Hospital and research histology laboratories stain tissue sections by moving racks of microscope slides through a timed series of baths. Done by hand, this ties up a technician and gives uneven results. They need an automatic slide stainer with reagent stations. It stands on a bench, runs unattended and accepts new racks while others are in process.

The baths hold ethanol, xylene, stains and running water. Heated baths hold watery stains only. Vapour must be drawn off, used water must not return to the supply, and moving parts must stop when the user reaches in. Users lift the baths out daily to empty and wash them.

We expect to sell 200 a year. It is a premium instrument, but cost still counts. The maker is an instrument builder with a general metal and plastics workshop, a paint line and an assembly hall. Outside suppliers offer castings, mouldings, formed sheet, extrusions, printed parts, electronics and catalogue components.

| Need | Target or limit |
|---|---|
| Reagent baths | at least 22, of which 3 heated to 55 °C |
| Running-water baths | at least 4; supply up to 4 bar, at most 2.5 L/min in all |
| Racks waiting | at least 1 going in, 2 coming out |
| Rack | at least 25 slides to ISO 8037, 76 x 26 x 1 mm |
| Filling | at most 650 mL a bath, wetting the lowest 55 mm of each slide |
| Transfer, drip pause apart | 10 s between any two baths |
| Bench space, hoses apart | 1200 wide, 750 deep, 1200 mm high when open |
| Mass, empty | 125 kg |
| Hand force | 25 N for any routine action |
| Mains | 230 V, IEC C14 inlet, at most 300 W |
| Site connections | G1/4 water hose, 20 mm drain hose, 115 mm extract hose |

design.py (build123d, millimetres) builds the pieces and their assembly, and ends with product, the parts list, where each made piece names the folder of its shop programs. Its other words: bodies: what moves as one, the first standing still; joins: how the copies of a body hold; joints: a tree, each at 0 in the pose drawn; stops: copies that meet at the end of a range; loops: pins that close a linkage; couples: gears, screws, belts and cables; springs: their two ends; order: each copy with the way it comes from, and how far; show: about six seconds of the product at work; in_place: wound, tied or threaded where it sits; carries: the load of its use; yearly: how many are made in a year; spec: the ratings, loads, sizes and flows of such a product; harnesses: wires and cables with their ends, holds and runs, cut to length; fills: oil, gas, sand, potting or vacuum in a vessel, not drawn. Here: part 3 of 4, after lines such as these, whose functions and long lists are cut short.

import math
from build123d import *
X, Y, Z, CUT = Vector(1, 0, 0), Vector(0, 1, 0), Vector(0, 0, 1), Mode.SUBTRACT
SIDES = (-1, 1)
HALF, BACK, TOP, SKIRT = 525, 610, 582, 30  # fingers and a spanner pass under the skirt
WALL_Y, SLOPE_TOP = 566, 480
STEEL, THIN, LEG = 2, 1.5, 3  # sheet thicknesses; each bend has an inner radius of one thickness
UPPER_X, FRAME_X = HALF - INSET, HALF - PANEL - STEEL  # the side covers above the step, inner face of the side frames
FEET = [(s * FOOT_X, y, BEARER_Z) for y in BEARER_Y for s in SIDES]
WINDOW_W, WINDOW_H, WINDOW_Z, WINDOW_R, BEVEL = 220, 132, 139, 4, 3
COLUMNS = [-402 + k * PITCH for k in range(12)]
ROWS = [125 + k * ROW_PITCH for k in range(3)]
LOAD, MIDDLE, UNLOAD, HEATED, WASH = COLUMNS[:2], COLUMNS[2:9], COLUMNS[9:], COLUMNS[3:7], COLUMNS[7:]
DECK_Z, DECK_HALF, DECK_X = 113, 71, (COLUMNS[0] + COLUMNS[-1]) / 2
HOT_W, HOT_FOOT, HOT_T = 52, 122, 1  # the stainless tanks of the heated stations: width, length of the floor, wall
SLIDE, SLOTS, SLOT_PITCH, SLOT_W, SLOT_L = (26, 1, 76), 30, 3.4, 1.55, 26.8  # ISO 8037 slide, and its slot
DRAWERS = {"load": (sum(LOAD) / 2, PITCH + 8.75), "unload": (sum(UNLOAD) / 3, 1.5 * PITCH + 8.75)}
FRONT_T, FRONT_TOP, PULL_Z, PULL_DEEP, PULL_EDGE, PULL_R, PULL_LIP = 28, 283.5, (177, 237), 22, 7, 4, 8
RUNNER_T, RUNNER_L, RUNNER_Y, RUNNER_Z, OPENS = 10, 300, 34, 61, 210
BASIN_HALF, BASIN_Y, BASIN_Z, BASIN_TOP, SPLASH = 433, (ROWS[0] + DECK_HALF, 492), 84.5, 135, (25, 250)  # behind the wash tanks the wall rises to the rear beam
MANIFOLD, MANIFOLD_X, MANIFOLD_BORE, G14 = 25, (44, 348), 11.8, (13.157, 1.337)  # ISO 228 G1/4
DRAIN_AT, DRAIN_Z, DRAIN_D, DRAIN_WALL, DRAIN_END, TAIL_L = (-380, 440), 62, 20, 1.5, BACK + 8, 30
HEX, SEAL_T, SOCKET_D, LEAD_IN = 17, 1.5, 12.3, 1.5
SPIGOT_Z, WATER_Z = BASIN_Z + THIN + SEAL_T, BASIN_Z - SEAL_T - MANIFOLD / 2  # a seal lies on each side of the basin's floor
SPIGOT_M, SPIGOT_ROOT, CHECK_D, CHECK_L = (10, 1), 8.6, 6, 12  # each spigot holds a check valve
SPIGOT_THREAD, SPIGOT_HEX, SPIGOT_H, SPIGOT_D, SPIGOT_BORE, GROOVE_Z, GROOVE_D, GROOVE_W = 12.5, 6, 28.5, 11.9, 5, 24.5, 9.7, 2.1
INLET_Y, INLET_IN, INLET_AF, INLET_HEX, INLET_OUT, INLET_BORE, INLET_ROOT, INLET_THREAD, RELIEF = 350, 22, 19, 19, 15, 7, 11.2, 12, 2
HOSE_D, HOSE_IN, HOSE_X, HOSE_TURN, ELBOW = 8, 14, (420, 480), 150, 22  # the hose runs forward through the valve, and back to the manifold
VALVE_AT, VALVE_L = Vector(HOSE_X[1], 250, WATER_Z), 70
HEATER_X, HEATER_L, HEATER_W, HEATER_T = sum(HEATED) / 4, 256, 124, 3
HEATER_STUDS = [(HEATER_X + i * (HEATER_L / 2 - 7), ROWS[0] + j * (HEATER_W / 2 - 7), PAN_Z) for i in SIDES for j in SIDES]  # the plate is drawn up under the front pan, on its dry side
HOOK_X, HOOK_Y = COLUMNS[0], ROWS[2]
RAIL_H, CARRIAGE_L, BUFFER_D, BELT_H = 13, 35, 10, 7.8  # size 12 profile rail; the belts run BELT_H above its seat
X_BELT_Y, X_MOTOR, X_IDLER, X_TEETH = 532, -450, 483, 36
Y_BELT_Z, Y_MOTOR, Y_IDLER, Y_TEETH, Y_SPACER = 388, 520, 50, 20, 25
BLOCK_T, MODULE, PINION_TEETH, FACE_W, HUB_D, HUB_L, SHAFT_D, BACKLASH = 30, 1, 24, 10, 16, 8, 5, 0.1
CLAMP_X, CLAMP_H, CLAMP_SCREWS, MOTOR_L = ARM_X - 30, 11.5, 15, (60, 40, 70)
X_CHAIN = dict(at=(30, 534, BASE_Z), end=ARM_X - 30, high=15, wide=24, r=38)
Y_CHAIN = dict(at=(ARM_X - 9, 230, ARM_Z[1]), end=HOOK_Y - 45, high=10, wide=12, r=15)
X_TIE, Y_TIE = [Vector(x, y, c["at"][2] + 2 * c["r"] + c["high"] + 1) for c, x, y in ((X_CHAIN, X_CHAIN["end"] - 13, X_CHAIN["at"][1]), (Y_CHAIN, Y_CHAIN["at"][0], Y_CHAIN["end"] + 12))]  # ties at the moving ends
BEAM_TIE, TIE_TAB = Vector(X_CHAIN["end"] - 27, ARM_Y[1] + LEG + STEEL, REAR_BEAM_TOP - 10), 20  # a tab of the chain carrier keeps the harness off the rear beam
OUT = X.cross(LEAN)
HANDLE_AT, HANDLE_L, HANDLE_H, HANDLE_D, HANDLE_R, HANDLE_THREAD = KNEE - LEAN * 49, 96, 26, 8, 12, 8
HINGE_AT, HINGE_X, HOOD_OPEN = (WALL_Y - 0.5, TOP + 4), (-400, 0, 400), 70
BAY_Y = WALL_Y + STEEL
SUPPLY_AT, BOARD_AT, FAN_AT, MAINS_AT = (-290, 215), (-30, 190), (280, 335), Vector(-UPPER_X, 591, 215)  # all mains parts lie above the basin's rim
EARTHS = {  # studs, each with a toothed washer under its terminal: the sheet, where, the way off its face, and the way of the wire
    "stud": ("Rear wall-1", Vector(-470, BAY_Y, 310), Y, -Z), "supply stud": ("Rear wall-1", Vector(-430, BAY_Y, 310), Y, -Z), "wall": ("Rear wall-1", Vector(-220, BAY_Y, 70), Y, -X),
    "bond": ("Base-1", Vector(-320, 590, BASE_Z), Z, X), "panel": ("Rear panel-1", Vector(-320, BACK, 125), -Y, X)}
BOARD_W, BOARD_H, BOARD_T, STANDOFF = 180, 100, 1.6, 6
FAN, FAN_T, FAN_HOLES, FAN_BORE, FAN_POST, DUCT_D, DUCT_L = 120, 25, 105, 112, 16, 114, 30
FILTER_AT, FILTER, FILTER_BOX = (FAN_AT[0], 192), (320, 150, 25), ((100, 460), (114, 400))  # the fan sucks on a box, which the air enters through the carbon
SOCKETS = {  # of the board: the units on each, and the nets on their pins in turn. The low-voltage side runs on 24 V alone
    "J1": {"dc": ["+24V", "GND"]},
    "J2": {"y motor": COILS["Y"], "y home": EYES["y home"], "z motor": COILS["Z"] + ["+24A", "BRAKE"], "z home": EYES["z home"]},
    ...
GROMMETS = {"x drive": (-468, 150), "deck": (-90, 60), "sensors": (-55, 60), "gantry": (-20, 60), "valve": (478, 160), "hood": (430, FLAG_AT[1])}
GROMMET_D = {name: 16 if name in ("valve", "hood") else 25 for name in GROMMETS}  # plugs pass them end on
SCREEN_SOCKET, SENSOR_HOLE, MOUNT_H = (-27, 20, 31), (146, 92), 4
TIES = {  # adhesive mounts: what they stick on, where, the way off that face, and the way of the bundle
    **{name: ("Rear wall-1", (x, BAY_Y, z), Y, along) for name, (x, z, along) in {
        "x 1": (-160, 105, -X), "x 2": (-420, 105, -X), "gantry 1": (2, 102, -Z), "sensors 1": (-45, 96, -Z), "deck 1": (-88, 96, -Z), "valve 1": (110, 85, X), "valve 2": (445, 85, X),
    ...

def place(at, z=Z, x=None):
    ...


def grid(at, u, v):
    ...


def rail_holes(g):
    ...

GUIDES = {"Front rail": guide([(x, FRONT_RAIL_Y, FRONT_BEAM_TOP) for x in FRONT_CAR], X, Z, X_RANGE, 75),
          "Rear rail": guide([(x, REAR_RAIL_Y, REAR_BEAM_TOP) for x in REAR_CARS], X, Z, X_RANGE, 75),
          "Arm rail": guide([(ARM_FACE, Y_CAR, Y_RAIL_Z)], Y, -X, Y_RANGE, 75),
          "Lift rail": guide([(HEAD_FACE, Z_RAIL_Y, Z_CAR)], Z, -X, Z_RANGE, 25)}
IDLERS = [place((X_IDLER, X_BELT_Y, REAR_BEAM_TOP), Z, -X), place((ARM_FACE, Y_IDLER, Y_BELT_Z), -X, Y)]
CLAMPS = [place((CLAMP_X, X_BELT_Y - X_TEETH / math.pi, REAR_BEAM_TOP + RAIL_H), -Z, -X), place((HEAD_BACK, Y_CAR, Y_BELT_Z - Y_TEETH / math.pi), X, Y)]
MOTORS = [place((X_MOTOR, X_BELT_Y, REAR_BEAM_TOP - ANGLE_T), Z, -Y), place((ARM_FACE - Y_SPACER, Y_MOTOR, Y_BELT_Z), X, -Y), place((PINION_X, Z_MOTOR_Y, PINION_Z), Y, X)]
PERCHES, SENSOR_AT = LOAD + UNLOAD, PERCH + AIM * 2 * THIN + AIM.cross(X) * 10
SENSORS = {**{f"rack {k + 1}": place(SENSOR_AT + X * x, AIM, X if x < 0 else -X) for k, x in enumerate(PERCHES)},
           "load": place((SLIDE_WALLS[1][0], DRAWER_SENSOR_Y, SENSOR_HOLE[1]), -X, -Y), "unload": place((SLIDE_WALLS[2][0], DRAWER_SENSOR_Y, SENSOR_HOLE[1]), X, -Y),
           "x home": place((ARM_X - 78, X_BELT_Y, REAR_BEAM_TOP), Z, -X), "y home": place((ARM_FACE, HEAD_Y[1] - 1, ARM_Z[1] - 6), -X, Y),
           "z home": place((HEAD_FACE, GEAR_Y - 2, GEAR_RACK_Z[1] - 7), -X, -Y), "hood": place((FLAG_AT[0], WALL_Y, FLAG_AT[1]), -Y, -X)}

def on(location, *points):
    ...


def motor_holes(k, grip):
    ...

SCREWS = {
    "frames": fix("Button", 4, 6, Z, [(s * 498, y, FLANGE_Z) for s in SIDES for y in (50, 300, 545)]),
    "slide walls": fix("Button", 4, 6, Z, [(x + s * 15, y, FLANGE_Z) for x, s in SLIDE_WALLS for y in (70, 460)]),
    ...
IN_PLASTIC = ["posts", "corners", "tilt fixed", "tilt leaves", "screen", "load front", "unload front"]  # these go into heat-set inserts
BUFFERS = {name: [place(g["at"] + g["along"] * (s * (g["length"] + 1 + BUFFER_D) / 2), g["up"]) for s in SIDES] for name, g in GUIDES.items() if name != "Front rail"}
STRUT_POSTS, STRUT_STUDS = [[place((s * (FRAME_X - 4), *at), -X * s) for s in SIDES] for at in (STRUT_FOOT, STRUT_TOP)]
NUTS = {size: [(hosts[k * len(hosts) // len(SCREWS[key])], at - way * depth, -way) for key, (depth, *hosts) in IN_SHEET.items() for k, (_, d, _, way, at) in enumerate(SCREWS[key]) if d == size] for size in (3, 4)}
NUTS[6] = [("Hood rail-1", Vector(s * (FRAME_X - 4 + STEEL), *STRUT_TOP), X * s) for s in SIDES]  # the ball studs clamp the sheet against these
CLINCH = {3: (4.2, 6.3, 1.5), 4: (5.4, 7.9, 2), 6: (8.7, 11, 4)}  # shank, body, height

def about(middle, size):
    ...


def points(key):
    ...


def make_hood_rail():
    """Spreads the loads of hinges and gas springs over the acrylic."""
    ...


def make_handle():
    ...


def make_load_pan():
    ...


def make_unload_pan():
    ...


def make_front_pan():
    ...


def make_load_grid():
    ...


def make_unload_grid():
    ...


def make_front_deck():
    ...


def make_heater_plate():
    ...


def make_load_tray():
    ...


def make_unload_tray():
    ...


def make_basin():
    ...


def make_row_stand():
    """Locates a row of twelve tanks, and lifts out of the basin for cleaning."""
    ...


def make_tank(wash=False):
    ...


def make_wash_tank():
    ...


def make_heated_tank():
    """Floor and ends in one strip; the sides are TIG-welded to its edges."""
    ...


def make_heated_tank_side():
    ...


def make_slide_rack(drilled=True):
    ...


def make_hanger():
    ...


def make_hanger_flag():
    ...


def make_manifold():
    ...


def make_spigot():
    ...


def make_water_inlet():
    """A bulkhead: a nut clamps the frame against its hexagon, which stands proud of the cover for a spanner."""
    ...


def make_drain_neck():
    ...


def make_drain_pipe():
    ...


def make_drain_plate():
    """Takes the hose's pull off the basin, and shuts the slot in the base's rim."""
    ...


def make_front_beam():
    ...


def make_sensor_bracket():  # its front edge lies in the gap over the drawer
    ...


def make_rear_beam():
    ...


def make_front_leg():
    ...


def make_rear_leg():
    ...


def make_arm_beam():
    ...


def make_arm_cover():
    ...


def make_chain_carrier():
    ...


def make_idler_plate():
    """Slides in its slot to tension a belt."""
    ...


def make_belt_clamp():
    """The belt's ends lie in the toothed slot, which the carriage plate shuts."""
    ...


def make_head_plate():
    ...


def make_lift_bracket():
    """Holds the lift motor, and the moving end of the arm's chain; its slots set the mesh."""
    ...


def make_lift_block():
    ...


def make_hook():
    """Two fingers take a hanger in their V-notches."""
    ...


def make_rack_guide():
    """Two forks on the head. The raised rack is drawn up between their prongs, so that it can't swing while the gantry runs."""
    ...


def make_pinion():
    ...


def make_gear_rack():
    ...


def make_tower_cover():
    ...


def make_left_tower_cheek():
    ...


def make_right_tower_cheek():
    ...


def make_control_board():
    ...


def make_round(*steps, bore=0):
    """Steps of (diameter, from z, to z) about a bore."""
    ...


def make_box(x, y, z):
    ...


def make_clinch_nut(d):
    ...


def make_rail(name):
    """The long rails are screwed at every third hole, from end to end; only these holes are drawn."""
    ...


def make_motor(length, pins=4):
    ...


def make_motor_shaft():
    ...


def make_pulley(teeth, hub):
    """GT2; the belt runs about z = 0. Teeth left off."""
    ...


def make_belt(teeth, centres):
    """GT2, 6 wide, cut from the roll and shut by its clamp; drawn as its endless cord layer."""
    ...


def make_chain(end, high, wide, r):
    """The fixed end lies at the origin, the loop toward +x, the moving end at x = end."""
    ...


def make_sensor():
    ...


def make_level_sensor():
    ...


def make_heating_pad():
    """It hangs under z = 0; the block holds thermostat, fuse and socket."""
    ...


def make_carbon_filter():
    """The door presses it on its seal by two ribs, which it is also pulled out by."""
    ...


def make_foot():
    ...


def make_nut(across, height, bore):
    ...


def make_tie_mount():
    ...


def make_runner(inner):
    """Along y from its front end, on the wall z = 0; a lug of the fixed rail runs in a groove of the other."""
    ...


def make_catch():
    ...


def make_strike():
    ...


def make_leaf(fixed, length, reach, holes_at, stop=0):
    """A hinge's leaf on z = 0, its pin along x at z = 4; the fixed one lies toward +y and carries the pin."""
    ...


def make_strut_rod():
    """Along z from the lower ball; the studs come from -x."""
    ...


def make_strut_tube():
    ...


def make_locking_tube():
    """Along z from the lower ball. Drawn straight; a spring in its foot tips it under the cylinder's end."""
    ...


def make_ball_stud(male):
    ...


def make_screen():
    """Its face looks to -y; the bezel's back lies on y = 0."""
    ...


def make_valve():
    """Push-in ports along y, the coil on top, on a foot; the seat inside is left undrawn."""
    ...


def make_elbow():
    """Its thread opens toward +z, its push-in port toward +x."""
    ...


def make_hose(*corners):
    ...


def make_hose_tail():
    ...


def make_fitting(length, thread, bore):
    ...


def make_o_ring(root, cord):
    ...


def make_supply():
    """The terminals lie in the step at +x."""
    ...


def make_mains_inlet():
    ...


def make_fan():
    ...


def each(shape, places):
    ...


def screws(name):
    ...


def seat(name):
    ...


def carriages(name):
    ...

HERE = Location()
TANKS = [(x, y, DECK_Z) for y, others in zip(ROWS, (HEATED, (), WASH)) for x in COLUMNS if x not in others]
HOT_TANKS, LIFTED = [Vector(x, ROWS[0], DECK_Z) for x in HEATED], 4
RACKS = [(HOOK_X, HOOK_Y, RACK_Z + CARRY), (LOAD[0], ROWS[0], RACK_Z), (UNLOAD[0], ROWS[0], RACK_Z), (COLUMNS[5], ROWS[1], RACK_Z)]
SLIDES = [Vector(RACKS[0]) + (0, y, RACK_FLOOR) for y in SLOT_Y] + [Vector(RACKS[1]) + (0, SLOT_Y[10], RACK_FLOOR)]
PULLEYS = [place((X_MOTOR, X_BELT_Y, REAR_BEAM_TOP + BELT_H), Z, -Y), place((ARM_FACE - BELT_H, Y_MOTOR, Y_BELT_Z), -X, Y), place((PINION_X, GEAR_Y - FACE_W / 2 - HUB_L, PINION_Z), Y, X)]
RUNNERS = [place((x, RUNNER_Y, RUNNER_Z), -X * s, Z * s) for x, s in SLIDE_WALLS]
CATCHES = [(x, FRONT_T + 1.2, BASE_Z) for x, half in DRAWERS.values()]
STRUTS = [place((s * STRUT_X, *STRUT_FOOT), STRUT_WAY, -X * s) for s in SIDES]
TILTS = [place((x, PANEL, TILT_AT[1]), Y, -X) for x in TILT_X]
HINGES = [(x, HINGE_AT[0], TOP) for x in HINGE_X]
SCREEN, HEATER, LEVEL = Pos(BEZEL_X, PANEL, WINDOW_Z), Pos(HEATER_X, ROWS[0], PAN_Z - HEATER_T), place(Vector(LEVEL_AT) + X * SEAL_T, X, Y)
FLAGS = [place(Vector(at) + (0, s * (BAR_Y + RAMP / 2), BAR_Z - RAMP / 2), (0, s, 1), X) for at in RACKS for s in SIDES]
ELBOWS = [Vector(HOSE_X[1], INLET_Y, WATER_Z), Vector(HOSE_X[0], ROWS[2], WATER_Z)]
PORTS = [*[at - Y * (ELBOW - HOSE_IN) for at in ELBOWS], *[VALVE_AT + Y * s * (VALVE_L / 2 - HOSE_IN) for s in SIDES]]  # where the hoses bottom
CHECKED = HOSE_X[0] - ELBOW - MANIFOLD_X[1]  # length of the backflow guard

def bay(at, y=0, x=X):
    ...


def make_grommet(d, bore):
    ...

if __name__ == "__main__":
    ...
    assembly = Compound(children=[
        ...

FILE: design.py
        HERE * make_hood_rail(),  # Hood rail-1
        place(HANDLE_AT, OUT, X) * make_handle(),  # Handle-1
        HERE * make_front_deck(),  # Front deck-1
        HERE * make_front_pan(),  # Front pan-1
        HERE * make_load_pan(),  # Load pan-1
        HERE * make_unload_pan(),  # Unload pan-1
        HERE * make_load_grid(),  # Load grid-1
        HERE * make_unload_grid(),  # Unload grid-1
        HERE * make_heater_plate(),  # Heater plate-1
        HERE * make_load_tray(),  # Load tray-1
        HERE * make_unload_tray(),  # Unload tray-1
        HERE * make_basin(),  # Basin-1
        *each(make_row_stand(), [(DECK_X, y, 0) for y in ROWS[1:]]),  # Row stand
        *each(make_tank(), TANKS),  # Tank
        *each(make_wash_tank(), [(x, ROWS[2], DECK_Z) for x in WASH]),  # Wash tank
        *each(make_heated_tank(), HOT_TANKS),  # Heated tank
        *each(make_heated_tank_side(), [at + X * s * (HOT_W - HOT_T) / 2 for at in HOT_TANKS for s in SIDES]),  # Heated tank side
        *each(make_slide_rack(), RACKS),  # Slide rack
        *each(make_hanger(), RACKS),  # Hanger
        *each(make_hanger_flag(), FLAGS),  # Hanger flag
        *each(make_box(about(0, SLIDE[0]), about(0, SLIDE[1]), (0, SLIDE[2])), SLIDES),  # Slide
        Pos(0, ROWS[2], WATER_Z) * make_manifold(),  # Manifold-1
        *each(make_spigot(), [(x, ROWS[2], SPIGOT_Z) for x in WASH]),  # Spigot
        place((FRAME_X + STEEL, INLET_Y, WATER_Z), X) * make_water_inlet(),  # Water inlet-1
        place((*DRAIN_AT, BASIN_Z), -Z, Y) * make_drain_neck(),  # Drain neck-1
        place((DRAIN_AT[0], DRAIN_END, DRAIN_Z), -Y, Z) * make_drain_pipe(),  # Drain pipe-1
        HERE * make_drain_plate(),  # Drain plate-1
        HERE * make_front_beam(),  # Front beam-1
        *each(make_sensor_bracket(), [(x, 0, 0) for x in PERCHES]),  # Sensor bracket
        HERE * make_rear_beam(),  # Rear beam-1
        HERE * make_front_leg(),  # Front leg-1
        HERE * make_rear_leg(),  # Rear leg-1
        HERE * make_arm_beam(),  # Arm beam-1
        HERE * make_arm_cover(),  # Arm cover-1
        HERE * make_chain_carrier(),  # Chain carrier-1
        *each(make_idler_plate(), IDLERS),  # Idler plate
        *each(make_belt_clamp(), CLAMPS),  # Belt clamp
        HERE * make_head_plate(),  # Head plate-1
        HERE * make_lift_bracket(),  # Lift bracket-1
        HERE * make_lift_block(),  # Lift block-1
        HERE * make_hook(),  # Hook-1
        HERE * make_rack_guide(),  # Rack guide-1
        PULLEYS[2] * make_pinion(),  # Pinion-1
        HERE * make_gear_rack(),  # Gear rack-1
        HERE * make_tower_cover(),  # Tower cover-1
        HERE * make_left_tower_cheek(),  # Left tower cheek-1
        HERE * make_right_tower_cheek(),  # Right tower cheek-1
        place((BOARD_AT[0], BAY_Y + STANDOFF, BOARD_AT[1]), Y, -X) * make_control_board(),  # Control board-1
        seat("Front rail") * make_rail("Front rail"),  # Front rail-1
        seat("Rear rail") * make_rail("Rear rail"),  # Rear rail-1
        seat("Arm rail") * make_rail("Arm rail"),  # Arm rail-1
        seat("Lift rail") * make_rail("Lift rail"),  # Lift rail-1
        *carriages("Front rail"),  # Front carriage
        *carriages("Rear rail"),  # Rear carriage
        *carriages("Arm rail"),  # Arm carriage
        *carriages("Lift rail"),  # Lift carriage
        *each(make_round((3, -5, 0), (BUFFER_D, 0, 11)), [b for pair in BUFFERS.values() for b in pair]),  # Buffer
        MOTORS[0] * make_motor(MOTOR_L[0]),  # X motor-1
        MOTORS[1] * make_motor(MOTOR_L[1]),  # Y motor-1
        MOTORS[2] * make_motor(MOTOR_L[2], 6),  # Z motor-1
        MOTORS[0] * make_motor_shaft(),  # X motor shaft-1
        MOTORS[1] * make_motor_shaft(),  # Y motor shaft-1
        MOTORS[2] * make_motor_shaft(),  # Z motor shaft-1
        *each(make_round((6, 0, Y_SPACER), bore=3.2), [place(p, X) for p in motor_holes(1, 0)]),  # Motor spacer
        PULLEYS[0] * make_pulley(X_TEETH, True),  # X pulley-1
        PULLEYS[1] * make_pulley(Y_TEETH, True),  # Y pulley-1
        *each(make_round((3, -6, 0)), [p * place((0, 8, z), Y) for p, z in zip(PULLEYS, (8, 8, HUB_L / 2))]),  # Set screw
        IDLERS[0] * Pos(0, 0, BELT_H) * make_pulley(X_TEETH, False),  # X idler-1
        IDLERS[1] * Pos(0, 0, BELT_H) * make_pulley(Y_TEETH, False),  # Y idler-1
        *each(make_round((4, LEG - 5, LEG), (4.95, LEG, LEG + 10), (9, LEG + 10, LEG + 13)), IDLERS),  # Shoulder screw
        *each(make_round((8, 0, 0.5), bore=5), [at * Pos(0, 0, z) for at in IDLERS for z in (LEG, LEG + 9.5)]),  # Shim
        Pos(PULLEYS[0].position) * make_belt(X_TEETH, X_IDLER - X_MOTOR),  # X belt-1
        place(PULLEYS[1].position, -X, -Y) * make_belt(Y_TEETH, Y_MOTOR - Y_IDLER),  # Y belt-1
        Pos(X_CHAIN["at"]) * make_chain(X_CHAIN["end"] - X_CHAIN["at"][0] - 10, *list(X_CHAIN.values())[2:]),  # X chain-1
        place(Y_CHAIN["at"], Z, -Y) * make_chain(Y_CHAIN["at"][1] - Y_CHAIN["end"] - 10, *list(Y_CHAIN.values())[2:]),  # Y chain-1
        *each(make_sensor(), list(SENSORS.values())[:-2]),  # Sensor
        SENSORS["z home"] * make_sensor(),  # Lift sensor-1
        SENSORS["hood"] * make_sensor(),  # Hood sensor-1
        *each(make_tie_mount(), [place(*tie[1:]) for tie in TIES.values()]),  # Tie mount
        *each(make_runner(False), RUNNERS),  # Runner
        *each(make_runner(True), RUNNERS),  # Runner rail
        *each(make_catch(), CATCHES),  # Magnetic catch
        *each(make_strike(), CATCHES),  # Strike plate
        *each(make_leaf(True, 40, 20, (12, 13)), TILTS),  # Torque hinge
        *each(make_leaf(False, 40, 20, (12, 13)), TILTS),  # Torque hinge leaf
        *each(make_leaf(True, 50, 30, (16, 21)), HINGES),  # Hood hinge
        *each(make_leaf(False, 50, 30, (16, 21), HOOD_OPEN), HINGES),  # Hood hinge leaf
        *each(make_strut_rod(), STRUTS),  # Gas spring rod
        *each(make_strut_tube(), STRUTS),  # Gas spring tube
        STRUTS[1] * make_locking_tube(),  # Locking tube-1
        *each(make_ball_stud(True), STRUT_STUDS),  # Ball stud
        *each(make_ball_stud(False), STRUT_POSTS),  # Ball post
        *each(make_clinch_nut(3), [place(at, way) for _, at, way in NUTS[3]]),  # Clinch nut M3
        *each(make_clinch_nut(4), [place(at, way) for _, at, way in NUTS[4]]),  # Clinch nut M4
        *each(make_clinch_nut(6), [place(at, way) for _, at, way in NUTS[6]]),  # Clinch nut M6
        *each(make_foot(), [(x, y, 0) for x, y, z in FEET]),  # Levelling foot
        *each(make_round((16, -1.5, 0), (11, 0, 14), bore=8), FEET),  # Rivet nut
        *each(make_nut(13, 4, 8), [(x, y, z - 5.5) for x, y, z in FEET]),  # Foot nut
        SCREEN * make_screen(),  # Touch screen-1
        SCREEN * make_box(about(0, WINDOW_W - 11), (-5, -4), about(0, WINDOW_H - 11)),  # Screen glass-1
        Pos(VALVE_AT) * make_valve(),  # Water valve-1
        place((FRAME_X, INLET_Y, WATER_Z), -X) * make_nut(INLET_AF, 6, G14[0]),  # Inlet nut-1
        *each(make_elbow(), [place(at, X * s, -Y) for at, s in zip(ELBOWS, (1, -1))]),  # Elbow
        HERE * make_hose(PORTS[0], PORTS[3]),  # Inlet hose-1
        HERE * make_hose(PORTS[2], *[(x, HOSE_TURN, WATER_Z) for x in HOSE_X[::-1]], PORTS[1]),  # Feed hose-1
        place((MANIFOLD_X[1], ROWS[2], WATER_Z), X) * make_fitting(CHECKED, 9, INLET_BORE),  # Backflow guard-1
        *each(make_round((CHECK_D + 0.05, 0, CHECK_L), bore=4), [(x, ROWS[2], SPIGOT_Z - SPIGOT_THREAD) for x in WASH]),  # Check valve
        place((DRAIN_AT[0], DRAIN_END, DRAIN_Z), Y) * make_hose_tail(),  # Hose tail-1
        LEVEL * make_level_sensor(),  # Level sensor-1
        LEVEL * Pos(0, 0, -SEAL_T - THIN - 5) * make_nut(16, 5, 10),  # Sensor nut-1
        place((MANIFOLD_X[0], ROWS[2], WATER_Z), -X) * make_fitting(5, 0, 0),  # Screw plug-1
        *each(make_round((16, -SEAL_T, 0), bore=10.3), [(x, ROWS[2], z) for z in (SPIGOT_Z, BASIN_Z) for x in WASH] + [LEVEL]),  # Bonded seal
        *each(make_o_ring(GROOVE_D, 1.5), [(x, ROWS[2], SPIGOT_Z + GROOVE_Z) for x in WASH]),  # O-ring
        HEATER * make_heating_pad(),  # Heating pad-1
        *each(make_round((4.5, 0, 1), (3, 1, 9)), [place(p, -Z) for p in HEATER_STUDS]),  # Weld stud
        *each(make_round((9, 0, 1), bore=3.2), [*[place(Vector(p) - Z * HEATER_T, -Z) for p in HEATER_STUDS], *[place(p, X) for p in points("head")]]),  # Thick washer
        *each(make_nut(5.5, 2.4, 3), [place(Vector(p) - Z * (HEATER_T + 1), -Z) for p in HEATER_STUDS]),  # Heater nut
        bay(SUPPLY_AT, x=-X) * make_supply(),  # Power supply-1
        place(MAINS_AT, -X, Z) * make_mains_inlet(),  # Mains inlet-1
        *each(make_round((4, 0, 12)), [place(at - way * (THIN if host == "Rear panel-1" else STEEL), way) for host, at, way, _ in EARTHS.values()]),  # Earth stud
        *each(make_round((8, 0, 0.5), bore=4.3), [place(at, way) for _, at, way, _ in EARTHS.values()]),  # Lock washer
        *each(make_round((7.6, 0, 3.2), bore=4), [place(at + way * 1.5, way) for _, at, way, _ in EARTHS.values()]),  # Earth nut
        bay(FAN_AT, FAN_POST) * make_fan(),  # Fan-1
        *each(make_round((7.1, 0, FAN_POST), bore=4), [bay((p.X, p.Z)) for p in points("fan")]),  # Fan post
        bay(FILTER_AT, THIN) * make_carbon_filter(),  # Carbon filter-1
        *each(make_round((4.2, 0, STEEL + STANDOFF), bore=3), [place((p.X, WALL_Y, p.Z), Y) for p in points("board")]),  # Standoff
        *each(make_grommet(16, 12), [*[bay(GROMMETS[name]) for name in ("valve", "hood")], place((FILTER_BOX[0][0] + THIN, BAY_Y + 21, FAN_AT[1]), X)]),  # Grommet
        *each(make_grommet(25, 19), [bay(at) for name, at in GROMMETS.items() if GROMMET_D[name] > 16]),  # Large grommet
        *each(make_round((5, -6, 0), bore=4), [place(s[4] - s[3] * STEEL, s[3]) for key in IN_PLASTIC for s in SCREWS[key]]),  # Insert
        *each(make_round((9, 0, 0.8), bore=4.3), [place(p, OUT) for p in points("handle")]),  # Nylon washer
        *screws("Button screw M3x10"),  # Button screw M3x10
        *screws("Button screw M3x5"),  # Button screw M3x5
        *screws("Button screw M3x6"),  # Button screw M3x6
        *screws("Button screw M3x8"),  # Button screw M3x8
        *screws("Button screw M4x10"),  # Button screw M4x10
        *screws("Button screw M4x12"),  # Button screw M4x12
        *screws("Button screw M4x14"),  # Button screw M4x14
        *screws("Button screw M4x5"),  # Button screw M4x5
        *screws("Button screw M4x6"),  # Button screw M4x6
        *screws("Button screw M4x8"),  # Button screw M4x8
        *screws("Button screw M5x8"),  # Button screw M5x8
        *screws("Cap screw M3x10"),  # Cap screw M3x10
        *screws("Cap screw M3x12"),  # Cap screw M3x12
        *screws("Cap screw M3x35"),  # Cap screw M3x35
        *screws("Cap screw M3x8"),  # Cap screw M3x8
        *screws("Countersunk screw M3x40"),  # Countersunk screw M3x40
        *screws("Countersunk screw M4x35"),  # Countersunk screw M4x35
        *screws("Tapping screw 2.9x16"),  # Tapping screw 2.9x16
        *screws("Tapping screw 2.9x9.5"),  # Tapping screw 2.9x9.5
    ])


def n(name, *numbers):
    return [f"{name}-{k}" for k in numbers or (1,)]


def one(*names):
    return [f"{name}-1" for name in names]


def upto(name, count):
    return n(name, *range(1, count + 1))


ALL_SCREWS = [(key, s) for key, group in SCREWS.items() for s in group]
SCREW_NAMES = [f"{s[0]}-{sum(t[0] == s[0] for _, t in ALL_SCREWS[:k + 1])}" for k, (_, s) in enumerate(ALL_SCREWS)]
INSERTS = [(key, s[4]) for key in IN_PLASTIC for s in SCREWS[key]]


def sc(*keys):
    return [name for name, (key, _) in zip(SCREW_NAMES, ALL_SCREWS) if key in keys]


def inserts(*keys, x=(-HALF, HALF)):
    return [f"Insert-{k + 1}" for k, (key, at) in enumerate(INSERTS) if key in keys and x[0] < at.X < x[1]]


def put(copies, way, travel=40):
    return [{"put": [copies] if isinstance(copies, str) else copies, "from": way, "travel": travel}]


def drive(*keys, via=None, out=1):
    """Steps that put these screws in, those from one side together."""
    found = [(name, tuple(s[3]), s[2]) for name, (key, s) in zip(SCREW_NAMES, ALL_SCREWS) if key in keys]
    return [{"put": [f[0] for f in found if f[1] == way], "path": [Vector(way) * (max(f[2] for f in found) + out), *[via] * bool(via)]} for way in dict.fromkeys(f[1] for f in found)]


def bolt_down(name):
    """A rail with its carriages, which are pushed aside for the screws under them."""
    g = GUIDES[name]
    cars, under = upto(name.replace("rail", "carriage"), len(g["cars"])), [c for c, p in zip(sc(name), rail_holes(g)) if any((p - car).length < CARRIAGE_L for car in g["cars"])]
    return [*put([f"{name}-1", *cars], g["up"]), *put([c for c in sc(name) if c not in under], g["up"], 9), {**put(under, g["up"], 9)[0], "aside": dict.fromkeys(cars, g["at"] - g["cars"][0])}]


MOUNTS = {name: f"Tie mount-{k + 1}" for k, name in enumerate(TIES)}


def mounts(*hosts):
    return [MOUNTS[name] for name, tie in TIES.items() if tie[0] in hosts]


def stick(*hosts):
    return [{"put": [MOUNTS[name] for name, tie in TIES.items() if tie[0] in hosts and tuple(tie[2]) == way], "from": way, "travel": 10}
            for way in dict.fromkeys(tuple(tie[2]) for tie in TIES.values() if tie[0] in hosts)]


CLINCHED = [*[(f"Clinch nut M{d}-{k + 1}", host, way) for d, nuts in NUTS.items() for k, (host, _, way) in enumerate(nuts)],
            *[(f"Earth stud-{k + 1}", host, -way) for k, (host, _, way, _) in enumerate(EARTHS.values())]]


def clinched(*hosts):
    return [copy for copy, host, _ in CLINCHED if host in hosts]


def clinch(host):
    return [{"put": [c for c, h, w in CLINCHED if h == host and tuple(w) == way], "from": way, "travel": 13} for way in dict.fromkeys(tuple(w) for _, h, w in CLINCHED if h == host)]


def earth(part, *names, via=()):
    """Washers go under the ring terminals, nuts over them."""
    return [{"put": n(part, k + 1), "path": [way * 14, *via]} for k, (name, (_, _, way, _)) in enumerate(EARTHS.items()) if name in names]

def fitted(host):
    """A sheet with its clinch nuts, studs and tie mounts, as a group of the sheet's name."""
    return group(host[:-2], first(host), clinch(host), stick(host))


def group(name, *steps):
    return [{"group": name, "steps": [s for some in steps for s in some]}]


def first(*copies):
    return [{"put": list(copies)}]


def made(material, finish, *names, **more):
    return {name: {"folder": name.lower().replace(" ", "_"), "material": material, "finish": finish, **more} for name in names}


def bought(what, material, finish, *names, grams=None, threads=(), **more):
    return {name: {"bought": what, "material": material, "finish": finish, **({"grams": grams} if grams else {}), **({"threads": list(threads)} if threads else {}), **more} for name in names}


def thread(d, pitch, start, way, length, male=False):
    return {"male": male, "d": d, "pitch": pitch, "from": list(start), "to": list(Vector(start) + way * length)}


def hinge(name, carrier, at, axis, span=None, **more):
    return {"name": name, "type": "hinge", "on": carrier, "moves": name, "at": at, "axis": axis, **({"range": span} if span else {}), **more}


def slide(name, carrier, at, axis, span, **more):
    return {"name": name, "type": "slide", "on": carrier, "moves": name, "at": at, "axis": axis, "range": span, **more}


WHITE, DARK, BLUE, STAINLESS = "#e2e3e0 paint", "#3a3d42 paint", "#0a55c0 clear", "stainless steel"
STANDARD = {"Button": "ISO7380", "Cap": "ISO4762", "Countersunk": "ISO10642", "Tapping": "TAPPING"}
MOTOR_NAMES = {"X": "NEMA 17 stepper motor 42 x 60, 0.65 N m, 2.1 A", "Y": "NEMA 17 stepper motor 42 x 40, 0.42 N m, 1.2 A", "Z": "NEMA 17 stepper motor 42 x 40, 0.42 N m, 1.2 A, with power-off brake 24 V 4 W"}
RAIL_NAMES = {name: f"profile rail and carriage miniature 12, standard, {g['length']:.0f} long, 2.84 kN" for name, g in GUIDES.items()}
GAS_SPRING, RUNNER = "gas spring 6/15, stroke 100, length 275, 100 N, stainless ball sockets, the right one with a 500 N locking tube on its rod", "ball-bearing drawer slide 27 x 300, tapped M4, opens 210, 12 kg"
CATCH, TOUCH = "magnetic catch 32 x 13 with strike plate, 12 N", "touch screen module 9 inch, serial, 24 V 7 W"
X_FEED, Y_FEED, Z_FEED = 2 * X_TEETH / 360, 2 * Y_TEETH / 360, math.pi * MODULE * PINION_TEETH / 360  # mm a degree of the motor
HAND = dict(zip(("left", "right"), (1, 2)))
DRAWER_PARTS = {"load": (1, "Load", (1, 2), (1, 2)), "unload": (2, "Unload", (3, 4), (6, 7, 8))}  # its number, name, runners and tanks
PANEL_X = {"Left corner": (-HALF, -400), "Centre panel": (-400, 300), "Right corner": (300, HALF)}
PANEL_INSERTS = {**{name: inserts("posts", "corners", "tilt fixed", x=x) for name, x in PANEL_X.items()}, "Bezel": inserts("tilt leaves", "screen"), "Load front": inserts("load front"), "Unload front": inserts("unload front")}
STANDS_ON = ["Load grid-1"] * 2 + ["Front deck-1"] * 3 + ["Unload grid-1"] * 3 + ["Row stand-1"] * 12 + ["Row stand-2"] * 7


def hanger(k):
    return [f"Hanger-{k}", *n("Hanger flag", 2 * k - 1, 2 * k)]


def hang(k):
    return [{"put": hanger(k)[:1], "in_place": "opened"}, *[{"put": [flag], "path": [Y * 30 * s, Z * 200]} for flag, s in zip(hanger(k)[1:], SIDES)]]


def station(column, row):
    return {"x drive": (COLUMNS[column] - HOOK_X) / X_FEED, "y drive": (ROWS[row] - HOOK_Y) / Y_FEED}


def dip(depth, seconds):
    return {"move": {"z drive": -depth / Z_FEED}, "seconds": seconds}


# Wiring
def plug(copy, by, location, at, out, row):
    plane = Plane(location)
    return {"on": copy, "by": by, "at": on(location, at)[0], "out": plane.from_local_coords(out) - plane.origin, "row": plane.from_local_coords(row) - plane.origin}


def singles(copy, by, at, out, along, *places, **more):
    return {"on": copy, "by": by, "at": at + along * (sum(places) / len(places)), "out": out, "pins": {str(k + 1): at + along * p for k, p in enumerate(places)}, **more}


def terminal(*heights):
    return singles("Power supply-1", "fork M4", Vector(SUPPLY_AT[0] - 99, BAY_Y + 14, SUPPLY_AT[1]), -X, Z, *heights, row=Y)


def tabs(*heights):
    return singles("Mains inlet-1", "spade 4.8", MAINS_AT + X * 28, X, Z, *heights)


def through(name):
    x, z = GROMMETS[name]
    return (x, BAY_Y + 10, z), (x, WALL_Y - 10, z)


ENDS = {
    **{name: plug({"z home": "Lift sensor-1", "hood": "Hood sensor-1"}.get(name, f"Sensor-{k + 1}"), "JST PH 3", at, (10, 0, 4), X, Y) for k, (name, at) in enumerate(SENSORS.items())},
    **{f"{axis.lower()} motor": plug(f"{axis} motor-1", f"JST XH {pins}", at, (0, -21.15, 6 - length), -Y, X) for axis, at, length, pins in zip("XYZ", MOTORS, MOTOR_L, (4, 4, 6))},
    "screen": plug("Touch screen-1", "JST XH 4", SCREEN, SCREEN_SOCKET, Y, X), "heater": plug("Heating pad-1", "JST VH 4", HEATER, (0, 0, -12), -Z, X),
    "level": plug("Level sensor-1", "JST PH 3", LEVEL, (0, 0, 20), Z, X), "fan": plug("Fan-1", "lead", bay(FAN_AT, FAN_POST), (-FAN / 2, -12, 12), -X, Y),
    "valve": singles("Water valve-1", "spade 6.3", VALVE_AT + (0, 20, 40), Y, X, -6, 6), "dc": terminal(-19.5, -10), "ac": terminal(30.5, 40), "supply earth": terminal(21),
    "inlet": tabs(-14, 4), "inlet earth": tabs(18),
    **{name: {"on": f"Earth stud-{k + 1}", "by": "ring M4", "at": at + way * 0.5, "out": out, "row": way} for k, (name, (_, at, way, out)) in enumerate(EARTHS.items())},
    **{ref: {"board": "Control board-1", "ref": ref} for ref in SOCKETS}}
HOLDS = {**{f"{name} 0": {"at": Vector(TIES[f"{name} 1"][1]) + (0, 11, 24), "along": -Z} for name in ("sensors", "deck")},
         "x moving": {"tie": "Chain carrier-1", "at": X_TIE - Z * 3.5, "along": X}, "y moving": {"tie": "Lift bracket-1", "at": Y_TIE - Z * 3, "along": -Y},
         "beam": {"tie": "Chain carrier-1", "at": BEAM_TIE + Y * 3.5, "along": Z}}
COLOURS = {"+": "red", "G": "black", "A1": "black", "A2": "green", "B1": "red", "B2": "blue"}
GAUGES = {"dc": ("AWG16", 7.5), "heater": ("AWG18 silicone", 5), "screen": ("AWG24 flex", 0.3), "x motor": ("AWG24 flex", 2.1), "y motor": ("AWG24 flex", 1.2), "z motor": ("AWG24 flex", 1.2),
          "valve": ("AWG24 flex", 0.2), "fan": ("AWG24 flex", 0.2)}


def loom(ref):
    pins = [(unit, k + 1, net) for unit, nets in SOCKETS[ref].items() for k, net in enumerate(nets)]
    return [[net, f"{ref}.{k + 1}", f"{unit}.{pin}", f"{(gauge := GAUGES.get(unit, ('AWG26 flex', 0.02)))[0]} {COLOURS.get(net[0]) or COLOURS.get(net[1:], 'white')}", gauge[1]] for k, (unit, pin, net) in enumerate(pins)]


def harness(name, bundle, *runs, wires=None, early=False):
    """bundle: the radius at which its middle lies off the tie mounts. An early one is tied to the open base, before pans and basin; its tail goes through the rear wall later."""
    stops, late = [stop for run in runs for stop in (run["via"] if isinstance(run, dict) else run) if isinstance(stop, str)], {"after": sc("wall")[0]}
    ties = {stop: {"tie": MOUNTS[stop], "at": Vector(TIES[stop][1]) + TIES[stop][2] * (MOUNT_H + bundle), "along": TIES[stop][3], **(late if early and TIES[stop][0] == "Rear wall-1" else {})} for stop in stops if stop in TIES}
    return {"name": name, **({"after": sc("front beam")[0]} if early else late), "ends": {stop: {**ENDS[stop], **(late if early and stop in SOCKETS else {})} for stop in stops if stop in ENDS},
            "holds": {**ties, **{stop: HOLDS[stop] for stop in stops if stop in HOLDS}}, "runs": list(runs), "wires": wires or [wire for ref in SOCKETS if ref in stops for wire in loom(ref)]}


def braid(*via):
    return {"via": via, "cover": "braid"}


def sleeve(*via):
    return {"via": via, "cover": "sleeve"}


HARNESSES = [
    harness("Mains", 0, sleeve("inlet", 105, (-440, 594, 225), "ac"), wires=[["L", "inlet.1", "ac.1", "0.75 mm2 brown", 1], ["N", "inlet.2", "ac.2", "0.75 mm2 blue", 1]]),
    harness("Earth", 0, ["inlet earth", 95, "stud"], wires=[["PE", "inlet earth.1", "stud.1", "0.75 mm2 green-yellow"]]),
    harness("Supply earth", 0, ["supply earth", 90, (-428, 574, 255), "supply stud"], wires=[["PE", "supply earth.1", "supply stud.1", "0.75 mm2 green-yellow"]]),
    harness("Bonding", 0, ["bond", 98, "wall"], ["bond", 210, (-255, 594, 70), (-250, 597, 115), "panel"], wires=[["PE", "bond.1", f"{end}.1", "0.75 mm2 green-yellow"] for end in ("wall", "panel")]),
    harness("Power", 2.2, ["J1", 115, (-135, 596, 190), "dc 1", 230, "dc 2", 110, (-436, 580, 170), "dc"]),
    harness("X drive", 2.2, braid("J7", 100, "x 1", 263, "x 2", 155, *through("x drive"), "x 3"), ["x 3", 130, (-440, 532, 185), (-492, 532, 195), "x motor"], ["x 3", 140, (-409, 532, 245), (-409, 532, 270), "x home"]),
    harness("Gantry", 3.2, braid("J2", 65, "gantry 1", 120, *through("gantry"), "gantry 2"), {"via": ["gantry 2", 560, (50, 534, 44), (88, 534, 82), (50, 534, 120), "x moving"], "chain": True, "in": "X chain-1"},
            braid("x moving", 85, (-356, 534, 138), "gantry 3", 78, (-352, 550, 222), "beam", 84, (-355, 556, 282), (-350, 542, 298), "riser", 96, "gantry 4"),
            ["gantry 4", 85, (-330, 538, 438), (-360, 525, 438), "y motor"],
            braid("gantry 4", 65, (-320, 538, 435), "gantry 5", 124, "gantry 6", 125, "gantry 7"), ["gantry 5", 33, "y home"], {"via": ["gantry 7", 269, "y moving"], "chain": True, "in": "Y chain-1"},
            ["y moving", 60, (-320, 400, 445), "gantry 8", 68, "z motor"], ["gantry 8", 133, (-335, 347, 455), (-335, 375, 498), "z home"]),
    harness("Sensors", 2.6, ["J3", 58, "sensors 0"], ["J4", 48, "sensors 0"], braid("sensors 0", 25, "sensors 1", 118, *through("sensors"), "sensors 2", 243, "sensors 3", 122, "sensors 4"),
            braid("sensors 4", 205, "load 1", 70, "load 2", 200, (-284, 40, 120), "load 3", 75, "load 4"), ["load 2", 80, (-283, 136, 92), (-297, 152, 92), "load"],
            sleeve("load 4", 44, "rack 2"), sleeve("load 4", 120, (-335, 38, 259), "rack 1"),
            braid("sensors 4", 180, "unload 1", 75, "unload 2", 200, (145, 40, 120), "unload 3", 75, "unload 4"), ["unload 2", 80, (144, 136, 92), (158, 152, 92), "unload"],
            sleeve("unload 4", 44, "rack 3"), sleeve("unload 4", 105, (196, 38, 259), "unload 5"), sleeve("unload 5", 25, "rack 4"), sleeve("unload 5", 105, (263, 38, 259), "rack 5"), early=True),
    harness("Deck", 3.4, ["J5", 48, "deck 0"], ["J6", 48, "deck 0"], braid("deck 0", 25, "deck 1", 118, *through("deck"), "deck 2", 245, "deck 3", 84, "deck 4"), ["deck 4", 150, (-135, 125, 48), "heater"],
            ["deck 4", 110, "deck 5", 170, (-90, 46, 100), "screen"], early=True),
    harness("Valve", 1.9, braid("J8", 130, (70, 585, 110), "valve 1", 338, "valve 2", 190, *through("valve"), "valve 3", 132, "valve 4"), ["valve 4", 105, "valve"], ["valve 4", 150, (450, 310, 105), "level"]),
    harness("Fan", 1.2, ["J9", 235, (62, 592, 310), *[(FILTER_BOX[0][0] + 10 * s, BAY_Y + 21, FAN_AT[1]) for s in SIDES], "fan 1", 80, "fan"]),
    harness("Hood sensor", 1, ["J10", 80, "hood 1", 190, "hood 2", 295, "hood 3", 115, *through("hood"), "hood"])]


def act(name, joint, start, end, grip, at, by, curve, hold="Base-1"):
    return {"act": name, "joint": joint, "from": start, "to": end, "grip": grip, "at": at, "hold": hold, "by": by, "curve": curve, "source": "worked"}


def pull(key):
    k, name, runners, tanks = DRAWER_PARTS[key]
    return act("drawer open", f"{key} drawer", 0, OPENS, f"{name} front-1", PULL + X * DRAWERS[key][0], [f"Magnetic catch-{k}", n("Runner", runners[0]) + n("Runner rail", runners[0])], [[0, 14], [2, 5], [6, 2], [OPENS, 2]])


GRIP, PULL, LIFT_OUT, RIDES = HANDLE_AT + OUT * HANDLE_H, Vector(0, PULL_LIP, PULL_Z[1] + 4), 110, 13.8
GAS_SPRINGS = [n("Gas spring tube", k) + n("Ball stud", k) for k in HAND.values()]  # each pushes on a ball stud of the hood
HOOD_CURVE = [[0, 16], [10, 13], [20, 10], [40, 6], [HOOD_OPEN, -1]]

product = {
    "name": "Automatic slide stainer",
    "yearly": 200,
    "pieces": {
        **made("steel DC01", WHITE, "Base", "Hood rail", "Left frame", "Right frame", "Left slide wall", "Right slide wall", "Rear wall", "Rear panel", "Filter door", "Filter frame"),
        **made("mild steel S235", WHITE, "Bearer", "Exhaust spigot"),
        **made("steel DC01", DARK, "Front leg", "Rear leg", "Arm cover", "Chain carrier", "Lift bracket", "Tower cover", "Left tower cheek", "Right tower cheek"),
        **made("ABS", WHITE, "Left corner", "Right corner", "Centre panel", "Bezel", "Load front", "Unload front", "Left cover", "Right cover"),
        **made("acrylic", BLUE, "Hood", "Hood cheek"),
        **made("stainless steel 304", STAINLESS, "Sill", "Front deck", "Load grid", "Unload grid", "Load tray", "Unload tray", "Idler plate", "Rack guide"),
        **made("steel DC01", "#6cc4ea paint", "Sensor bracket"),
        **made("stainless steel 304", "chrome", "Handle"),  # mirror-polished, not plated
        **made("stainless steel 316", STAINLESS, "Basin", "Row stand", "Drain neck", "Drain pipe", "Drain plate", "Hanger", "Hanger flag", "Hook", "Front pan", "Load pan", "Unload pan", "Heated tank", "Heated tank side"),
        **made("stainless steel 303", STAINLESS, "Gear rack"),
        **made("stainless steel 303", STAINLESS, "Spigot", threads=[thread(*SPIGOT_M, (0, 0, -RELIEF), -Z, SPIGOT_THREAD - RELIEF, True)]),
        **made("stainless steel 303", STAINLESS, "Water inlet", threads=[thread(*G14, (0, 0, -RELIEF), -Z, INLET_IN - RELIEF, True), thread(*G14, (0, 0, INLET_HEX + INLET_OUT), -Z, INLET_THREAD, True)]),
        **made("stainless steel 316", STAINLESS, "Manifold", threads=[*[thread(*SPIGOT_M, (x, 0, MANIFOLD / 2), -Z, 8) for x in WASH], *[thread(*G14, (x, 0, 0), way, 12) for x, way in zip(MANIFOLD_X, (X, -X))]]),
        **made("aluminium 6061-T6", "aluminium", "Front beam", "Rear beam", "Arm beam", "Head plate", "Lift block"),
        **made("aluminium 5052-H32", "aluminium", "Heater plate"),
        **made("brass C360", "brass", "Pinion"),
        **made("acetal (POM)", "#ecece6 plastic", "Tank"),  # does not swell in xylene
        **made("PP", "#ecece6 plastic", "Wash tank"),
        **made("acetal (POM)", "#2c2e33 plastic", "Slide rack"),  # heavier than every reagent, so that an empty rack sinks
        **made("PA12", "#55585c plastic", "Belt clamp"),
        **made("FR4", "green plastic", "Control board"),
        **bought("microscope slide 76 x 26 x 1", "glass", "clear", "Slide", grams=5, prop=True),
        **{k: v for name, what in RAIL_NAMES.items() for k, v in {
            **bought(what, "bearing steel", "ground steel", name),
            **bought(what, "bearing steel", "ground steel", name.replace("rail", "carriage"), grams=34, threads=[thread(3, 0.5, p, -Z, 3.5) for p in grid((0, 0, RAIL_H), X * 15, Y * 20)])}.items()},
        **bought("rubber buffer 10 x 11 with M3 stud", "rubber", "black rubber", "Buffer", threads=[thread(3, 0.5, (0, 0, 0), -Z, 5, True)]),
        **{k: v for (axis, what), grams in zip(MOTOR_NAMES.items(), (480, 280, 430)) for k, v in {
            **bought(what, "steel", "black paint", f"{axis} motor", grams=grams, threads=[thread(3, 0.5, p, -Z, 4.5) for p in grid((0, 0, 0), X * 31, Y * 31)]),
            **bought(what, "steel", "ground steel", f"{axis} motor shaft")}.items()},
        **bought("aluminium spacer 6 x 25 for M3", "aluminium", "aluminium", "Motor spacer"),
        **{k: v for axis, teeth, centres in (("X", X_TEETH, X_IDLER - X_MOTOR), ("Y", Y_TEETH, Y_MOTOR - Y_IDLER)) for k, v in {
            **bought(f"GT2 drive pulley, {teeth} teeth, bore 5", "aluminium", "aluminium", f"{axis} pulley", threads=[thread(3, 0.5, (0, 8, 8), -Y, 5.5)]),
            **bought(f"idler pulley GT2, {teeth} teeth, on ball bearings, bore 5", "aluminium", "aluminium", f"{axis} idler"),
            **bought(f"timing belt GT2, 6 wide, {2 * (centres + teeth)} long", "rubber", "black rubber", f"{axis} belt", flexible=True)}.items()},
        "Set screw": {"bought": "ISO4026 M3x6"},
        **bought("shoulder screw 5 x 10, M4 x 5", "steel", "black steel", "Shoulder screw", threads=[thread(4, 0.7, (0, 0, LEG), -Z, 5, True)]),
        **bought("drag chain 12 x 20 inside, R 38, travel 760", "PA6-GF30", "black plastic", "X chain", grams=110),
        **bought("drag chain 7 x 8 inside, R 15, travel 300", "PA6-GF30", "black plastic", "Y chain", grams=20),
        **bought("photoelectric sensor, background suppression, 2 to 60 mm, NPN, with plug, 24 V 15 mA", "PBT", "#6cc4ea plastic", "Sensor", grams=6),
        **bought("photoelectric sensor, background suppression, 1 to 30 mm, NPN, with plug, 24 V 15 mA", "PBT", "#6cc4ea plastic", "Lift sensor", grams=6),  # sees the gear rack, but not the tower's cheek behind it
        **bought("inductive sensor, flat, 4 mm, NPN, with plug, 24 V 15 mA", "PBT", "black plastic", "Hood sensor", grams=6),
        **bought("optical level sensor M10 x 1, glass tip, NPN, with plug, 24 V 15 mA", "stainless steel 316", STAINLESS, "Level sensor", grams=20, threads=[thread(10, 1, (0, 0, 0), -Z, 10, True)]),
        **bought(RUNNER, "steel", "zinc steel", "Runner", grams=90, threads=[thread(4, 0.7, (0, y, 0), Z, 3.2) for y in (60, 280)]),
        **bought(RUNNER, "steel", "zinc steel", "Runner rail", grams=67, threads=[thread(4, 0.7, (0, y, RUNNER_T), -Z, 3.6) for y in (35, 265)]),
        **bought(CATCH, "ABS", "white plastic", "Magnetic catch", grams=10), **bought(CATCH, "steel", "zinc steel", "Strike plate"),
        **bought("torque hinge 40 x 40, 1.2 N m, for M4", "stainless steel 304", STAINLESS, "Torque hinge", "Torque hinge leaf"),
        **bought(f"cast stop hinge 50 x 60, opens {HOOD_OPEN} degrees, stainless, for M4", "stainless steel 304", STAINLESS, "Hood hinge", "Hood hinge leaf"),
        **bought(GAS_SPRING, "steel", "chrome", "Gas spring rod", grams=34), **bought(GAS_SPRING, "steel", "black paint", "Gas spring tube", grams=66),
        **bought(GAS_SPRING, "steel", "zinc steel", "Locking tube"),  # the maker fits it to the right spring's rod
        **bought(GAS_SPRING, "stainless steel 304", STAINLESS, "Ball stud", threads=[thread(6, 1, (0, 0, 0), -Z, 6, True)]),
        **bought(GAS_SPRING, "stainless steel 304", STAINLESS, "Ball post", threads=[thread(5, 0.8, (0, 0, -4), Z, 6.5)]),
        **{f"Clinch nut M{d}": {"bought": f"CLINCH M{d}"} for d in CLINCH}, "Standoff": {"bought": f"STANDOFF M3x{STEEL + STANDOFF}"}, "Insert": {"bought": "INSERT M4x6"}, "Nylon washer": {"bought": "NYLON M4"},
        "Fan post": {"bought": f"STANDOFF M4x{FAN_POST}"}, "Foot nut": {"bought": "ISO4035 M8"}, **{name: {"bought": what, "finish": STAINLESS} for name, what in (("Heater nut", "ISO4032 M3"), ("Sensor nut", "ISO4035 M10x1"))},
        **bought("washer M3, 9 x 1, DIN 7349", "stainless steel 304", STAINLESS, "Thick washer"), **bought("shim ring 5 x 8 x 0.5", "steel", "ground steel", "Shim"),
        **bought("weld stud M3 x 8, ISO 13918 PT", "stainless steel 316", STAINLESS, "Weld stud", threads=[thread(3, 0.5, (0, 0, 1), Z, 8, True)]),
        **bought("blind rivet nut M8, flat head", "steel", "zinc steel", "Rivet nut", threads=[thread(8, 1.25, (0, 0, -1.5), Z, 15.5)]),
        "Earth stud": {"bought": "STUD M4x12"}, "Earth nut": {"bought": "ISO4032 M4"}, **bought("toothed lock washer M4, DIN 6797 A", "spring steel", "zinc steel", "Lock washer"),
        **bought("levelling foot M8 x 20, hexagon base 24, 150 kg", "steel", "black plastic", "Levelling foot", grams=30, threads=[thread(8, 1.25, (0, 0, 8), Z, 20, True)]),
        **bought(TOUCH, "ABS", "#4a4d52 plastic", "Touch screen", grams=750), **bought(TOUCH, "glass", "#86b0d2 plastic", "Screen glass"),
        **bought("solenoid water valve 2/2, push-in 8, closed at rest, with strainer and 2 L/min flow limiter, 24 V 5 W, 8 bar", "PA6-GF30", "black plastic", "Water valve", grams=150),
        **bought("double check valve R1/4, EN 1717 type EC, with thread sealant", "stainless steel 316", STAINLESS, "Backflow guard", threads=[thread(*G14, (0, 0, z), Z, 9, True) for z in (-9, CHECKED)]),
        **bought("cartridge check valve 6 x 12, press-in, opens at 0.1 bar", "stainless steel 316", STAINLESS, "Check valve"),
        **bought("push-in elbow 8, female G1/4, with seal", "stainless steel 316", STAINLESS, "Elbow", threads=[thread(*G14, (0, 0, ELBOW), -Z, 11)]),
        **bought("PU hose 8 x 6, 10 bar", "TPU", "#3070c0 plastic", "Inlet hose", "Feed hose"),
        **bought("lock nut G1/4", "stainless steel 316", STAINLESS, "Inlet nut", threads=[thread(*G14, (0, 0, 0), Z, 6)]),
        **bought("weld-on hose tail 20", "stainless steel 316", STAINLESS, "Hose tail"),
        **bought("screw plug R1/4, with thread sealant", "stainless steel 316", STAINLESS, "Screw plug", threads=[thread(*G14, (0, 0, -9), Z, 9, True)]),
        **bought("bonded seal M10, stainless with FKM lip", "stainless steel 316", STAINLESS, "Bonded seal"),
        **bought("O-ring 9.5 x 1.5, FKM", "rubber FKM", "black rubber", "O-ring"),
        **bought("silicone heating pad 24 V 120 W with thermistor, 95 C thermostat and thermal fuse", "silicone", "#b5482a rubber", "Heating pad"),
        **bought("enclosed power supply 24 V 200 W, 8.8 A, 215 x 115 x 30", "aluminium", "aluminium", "Power supply", grams=660, threads=[thread(4, 0.7, p, Z, 4) for p in grid((0, 0, 0), X * 150, Y * 50)]),
        **bought("IEC appliance inlet with switch and 5 A fuse, C14, 10 A, snap-in, 2 mm", "PA6", "black plastic", "Mains inlet", grams=25),
        **bought("axial fan 120 x 120 x 25, 24 V 4 W, 135 m3/h", "PBT", "black plastic", "Fan", grams=150),
        **bought("filter cassette 320 x 150 x 25, 0.55 kg of granular activated carbon, with foam seal", "PP", "black plastic", "Carbon filter", grams=750),
        **bought("adhesive cable tie mount 12.5 x 12.5", "PA6", "black plastic", "Tie mount"),
        **{k: v for name, size in (("Grommet", "16 x 12"), ("Large grommet", "25 x 19")) for k, v in bought(f"rubber grommet {size} for 2 mm sheet", "rubber", "black rubber", name, flexible=True).items()},
        **{s[0]: {"bought": f"{STANDARD[s[0].split()[0]]} {s[0].split()[-1]}", "finish": "black steel" if "Countersunk" in s[0] else STAINLESS} for _, s in ALL_SCREWS},
    },
    "bodies": {
        "frame": ["Base-1"],
        "hood": [*one("Hood", "Hood rail", "Handle"), *upto("Hood cheek", 2), *upto("Hood hinge leaf", 3), *upto("Nylon washer", 2), *upto("Ball stud", 2), *clinched("Hood rail-1"), *sc("hood leaves", "handle")],
        **{f"{side} {part}": n(f"Gas spring {part}", k) + ["Locking tube-1"] * (f"{side} {part}" == "right rod") for side, k in HAND.items() for part in ("rod", "tube")},
        "screen": [*one("Bezel", "Touch screen", "Screen glass"), *upto("Torque hinge leaf", 2), *PANEL_INSERTS["Bezel"], *sc("tilt leaves", "screen")],
        **{f"{key} drawer": [*one(f"{name} front", f"{name} tray", f"{name} pan", f"{name} grid"), *n("Runner rail", *runners), *n("Strike plate", k), *n("Tank", *tanks), *PANEL_INSERTS[f"{name} front"],
                             *sc(f"{key} front", f"{key} strike", f"{key} tray"), *["Slide rack-3", *hanger(3)] * (k - 1)] for key, (k, name, runners, tanks) in DRAWER_PARTS.items()},
        **{f"{axis.lower()} drive": [f"{axis} motor shaft-1", wheel, f"Set screw-{k + 1}"] for k, (axis, wheel) in enumerate(zip("XYZ", one("X pulley", "Y pulley", "Pinion")))},
        "x idler": ["X idler-1"], "y idler": ["Y idler-1"],
        "gantry": [*one("Front leg", "Rear leg", "Arm beam", "Arm cover", "Arm rail", "Chain carrier", "Belt clamp", "Front carriage", "Y motor", "Y belt", "Y chain"), *upto("Rear carriage", 2), *upto("Motor spacer", 4),
                   *n("Buffer", 3, 4), "Idler plate-2", "Shoulder screw-2", *n("Shim", 3, 4), "Sensor-9", *mounts(*one("Chain carrier", "Rear leg", "Arm beam")),
                   *sc("front foot", "rear foot", "Arm rail", "y motor", "y idler", "x clamp", "legs", "arm cover", "carrier", "y chain", "y home")],
        "head": [*one("Head plate", "Arm carriage", "Lift rail", "Lift bracket", "Rack guide", "Z motor", "Tower cover", "Left tower cheek", "Right tower cheek"), *n("Buffer", 5, 6), "Belt clamp-2", "Lift sensor-1", *mounts("Lift bracket-1"), *clinched(*one("Left tower cheek", "Right tower cheek")),
                 *n("Thick washer", 5, 6, 7, 8), *sc("head", "Lift rail", "z motor", "y clamp", "lift bracket", "guide", "tower", "cheeks", "z home")],
        "lift": [*one("Hook", "Lift block", "Lift carriage", "Gear rack"), *sc("hook", "gear rack")],
        "carried rack": ["Slide rack-1", *hanger(1), *upto("Slide", SLOTS)],
        "new rack": ["Slide rack-2"], "bail": hanger(2), "new slide": n("Slide", SLOTS + 1), "lifted tank": n("Tank", LIFTED),
    },
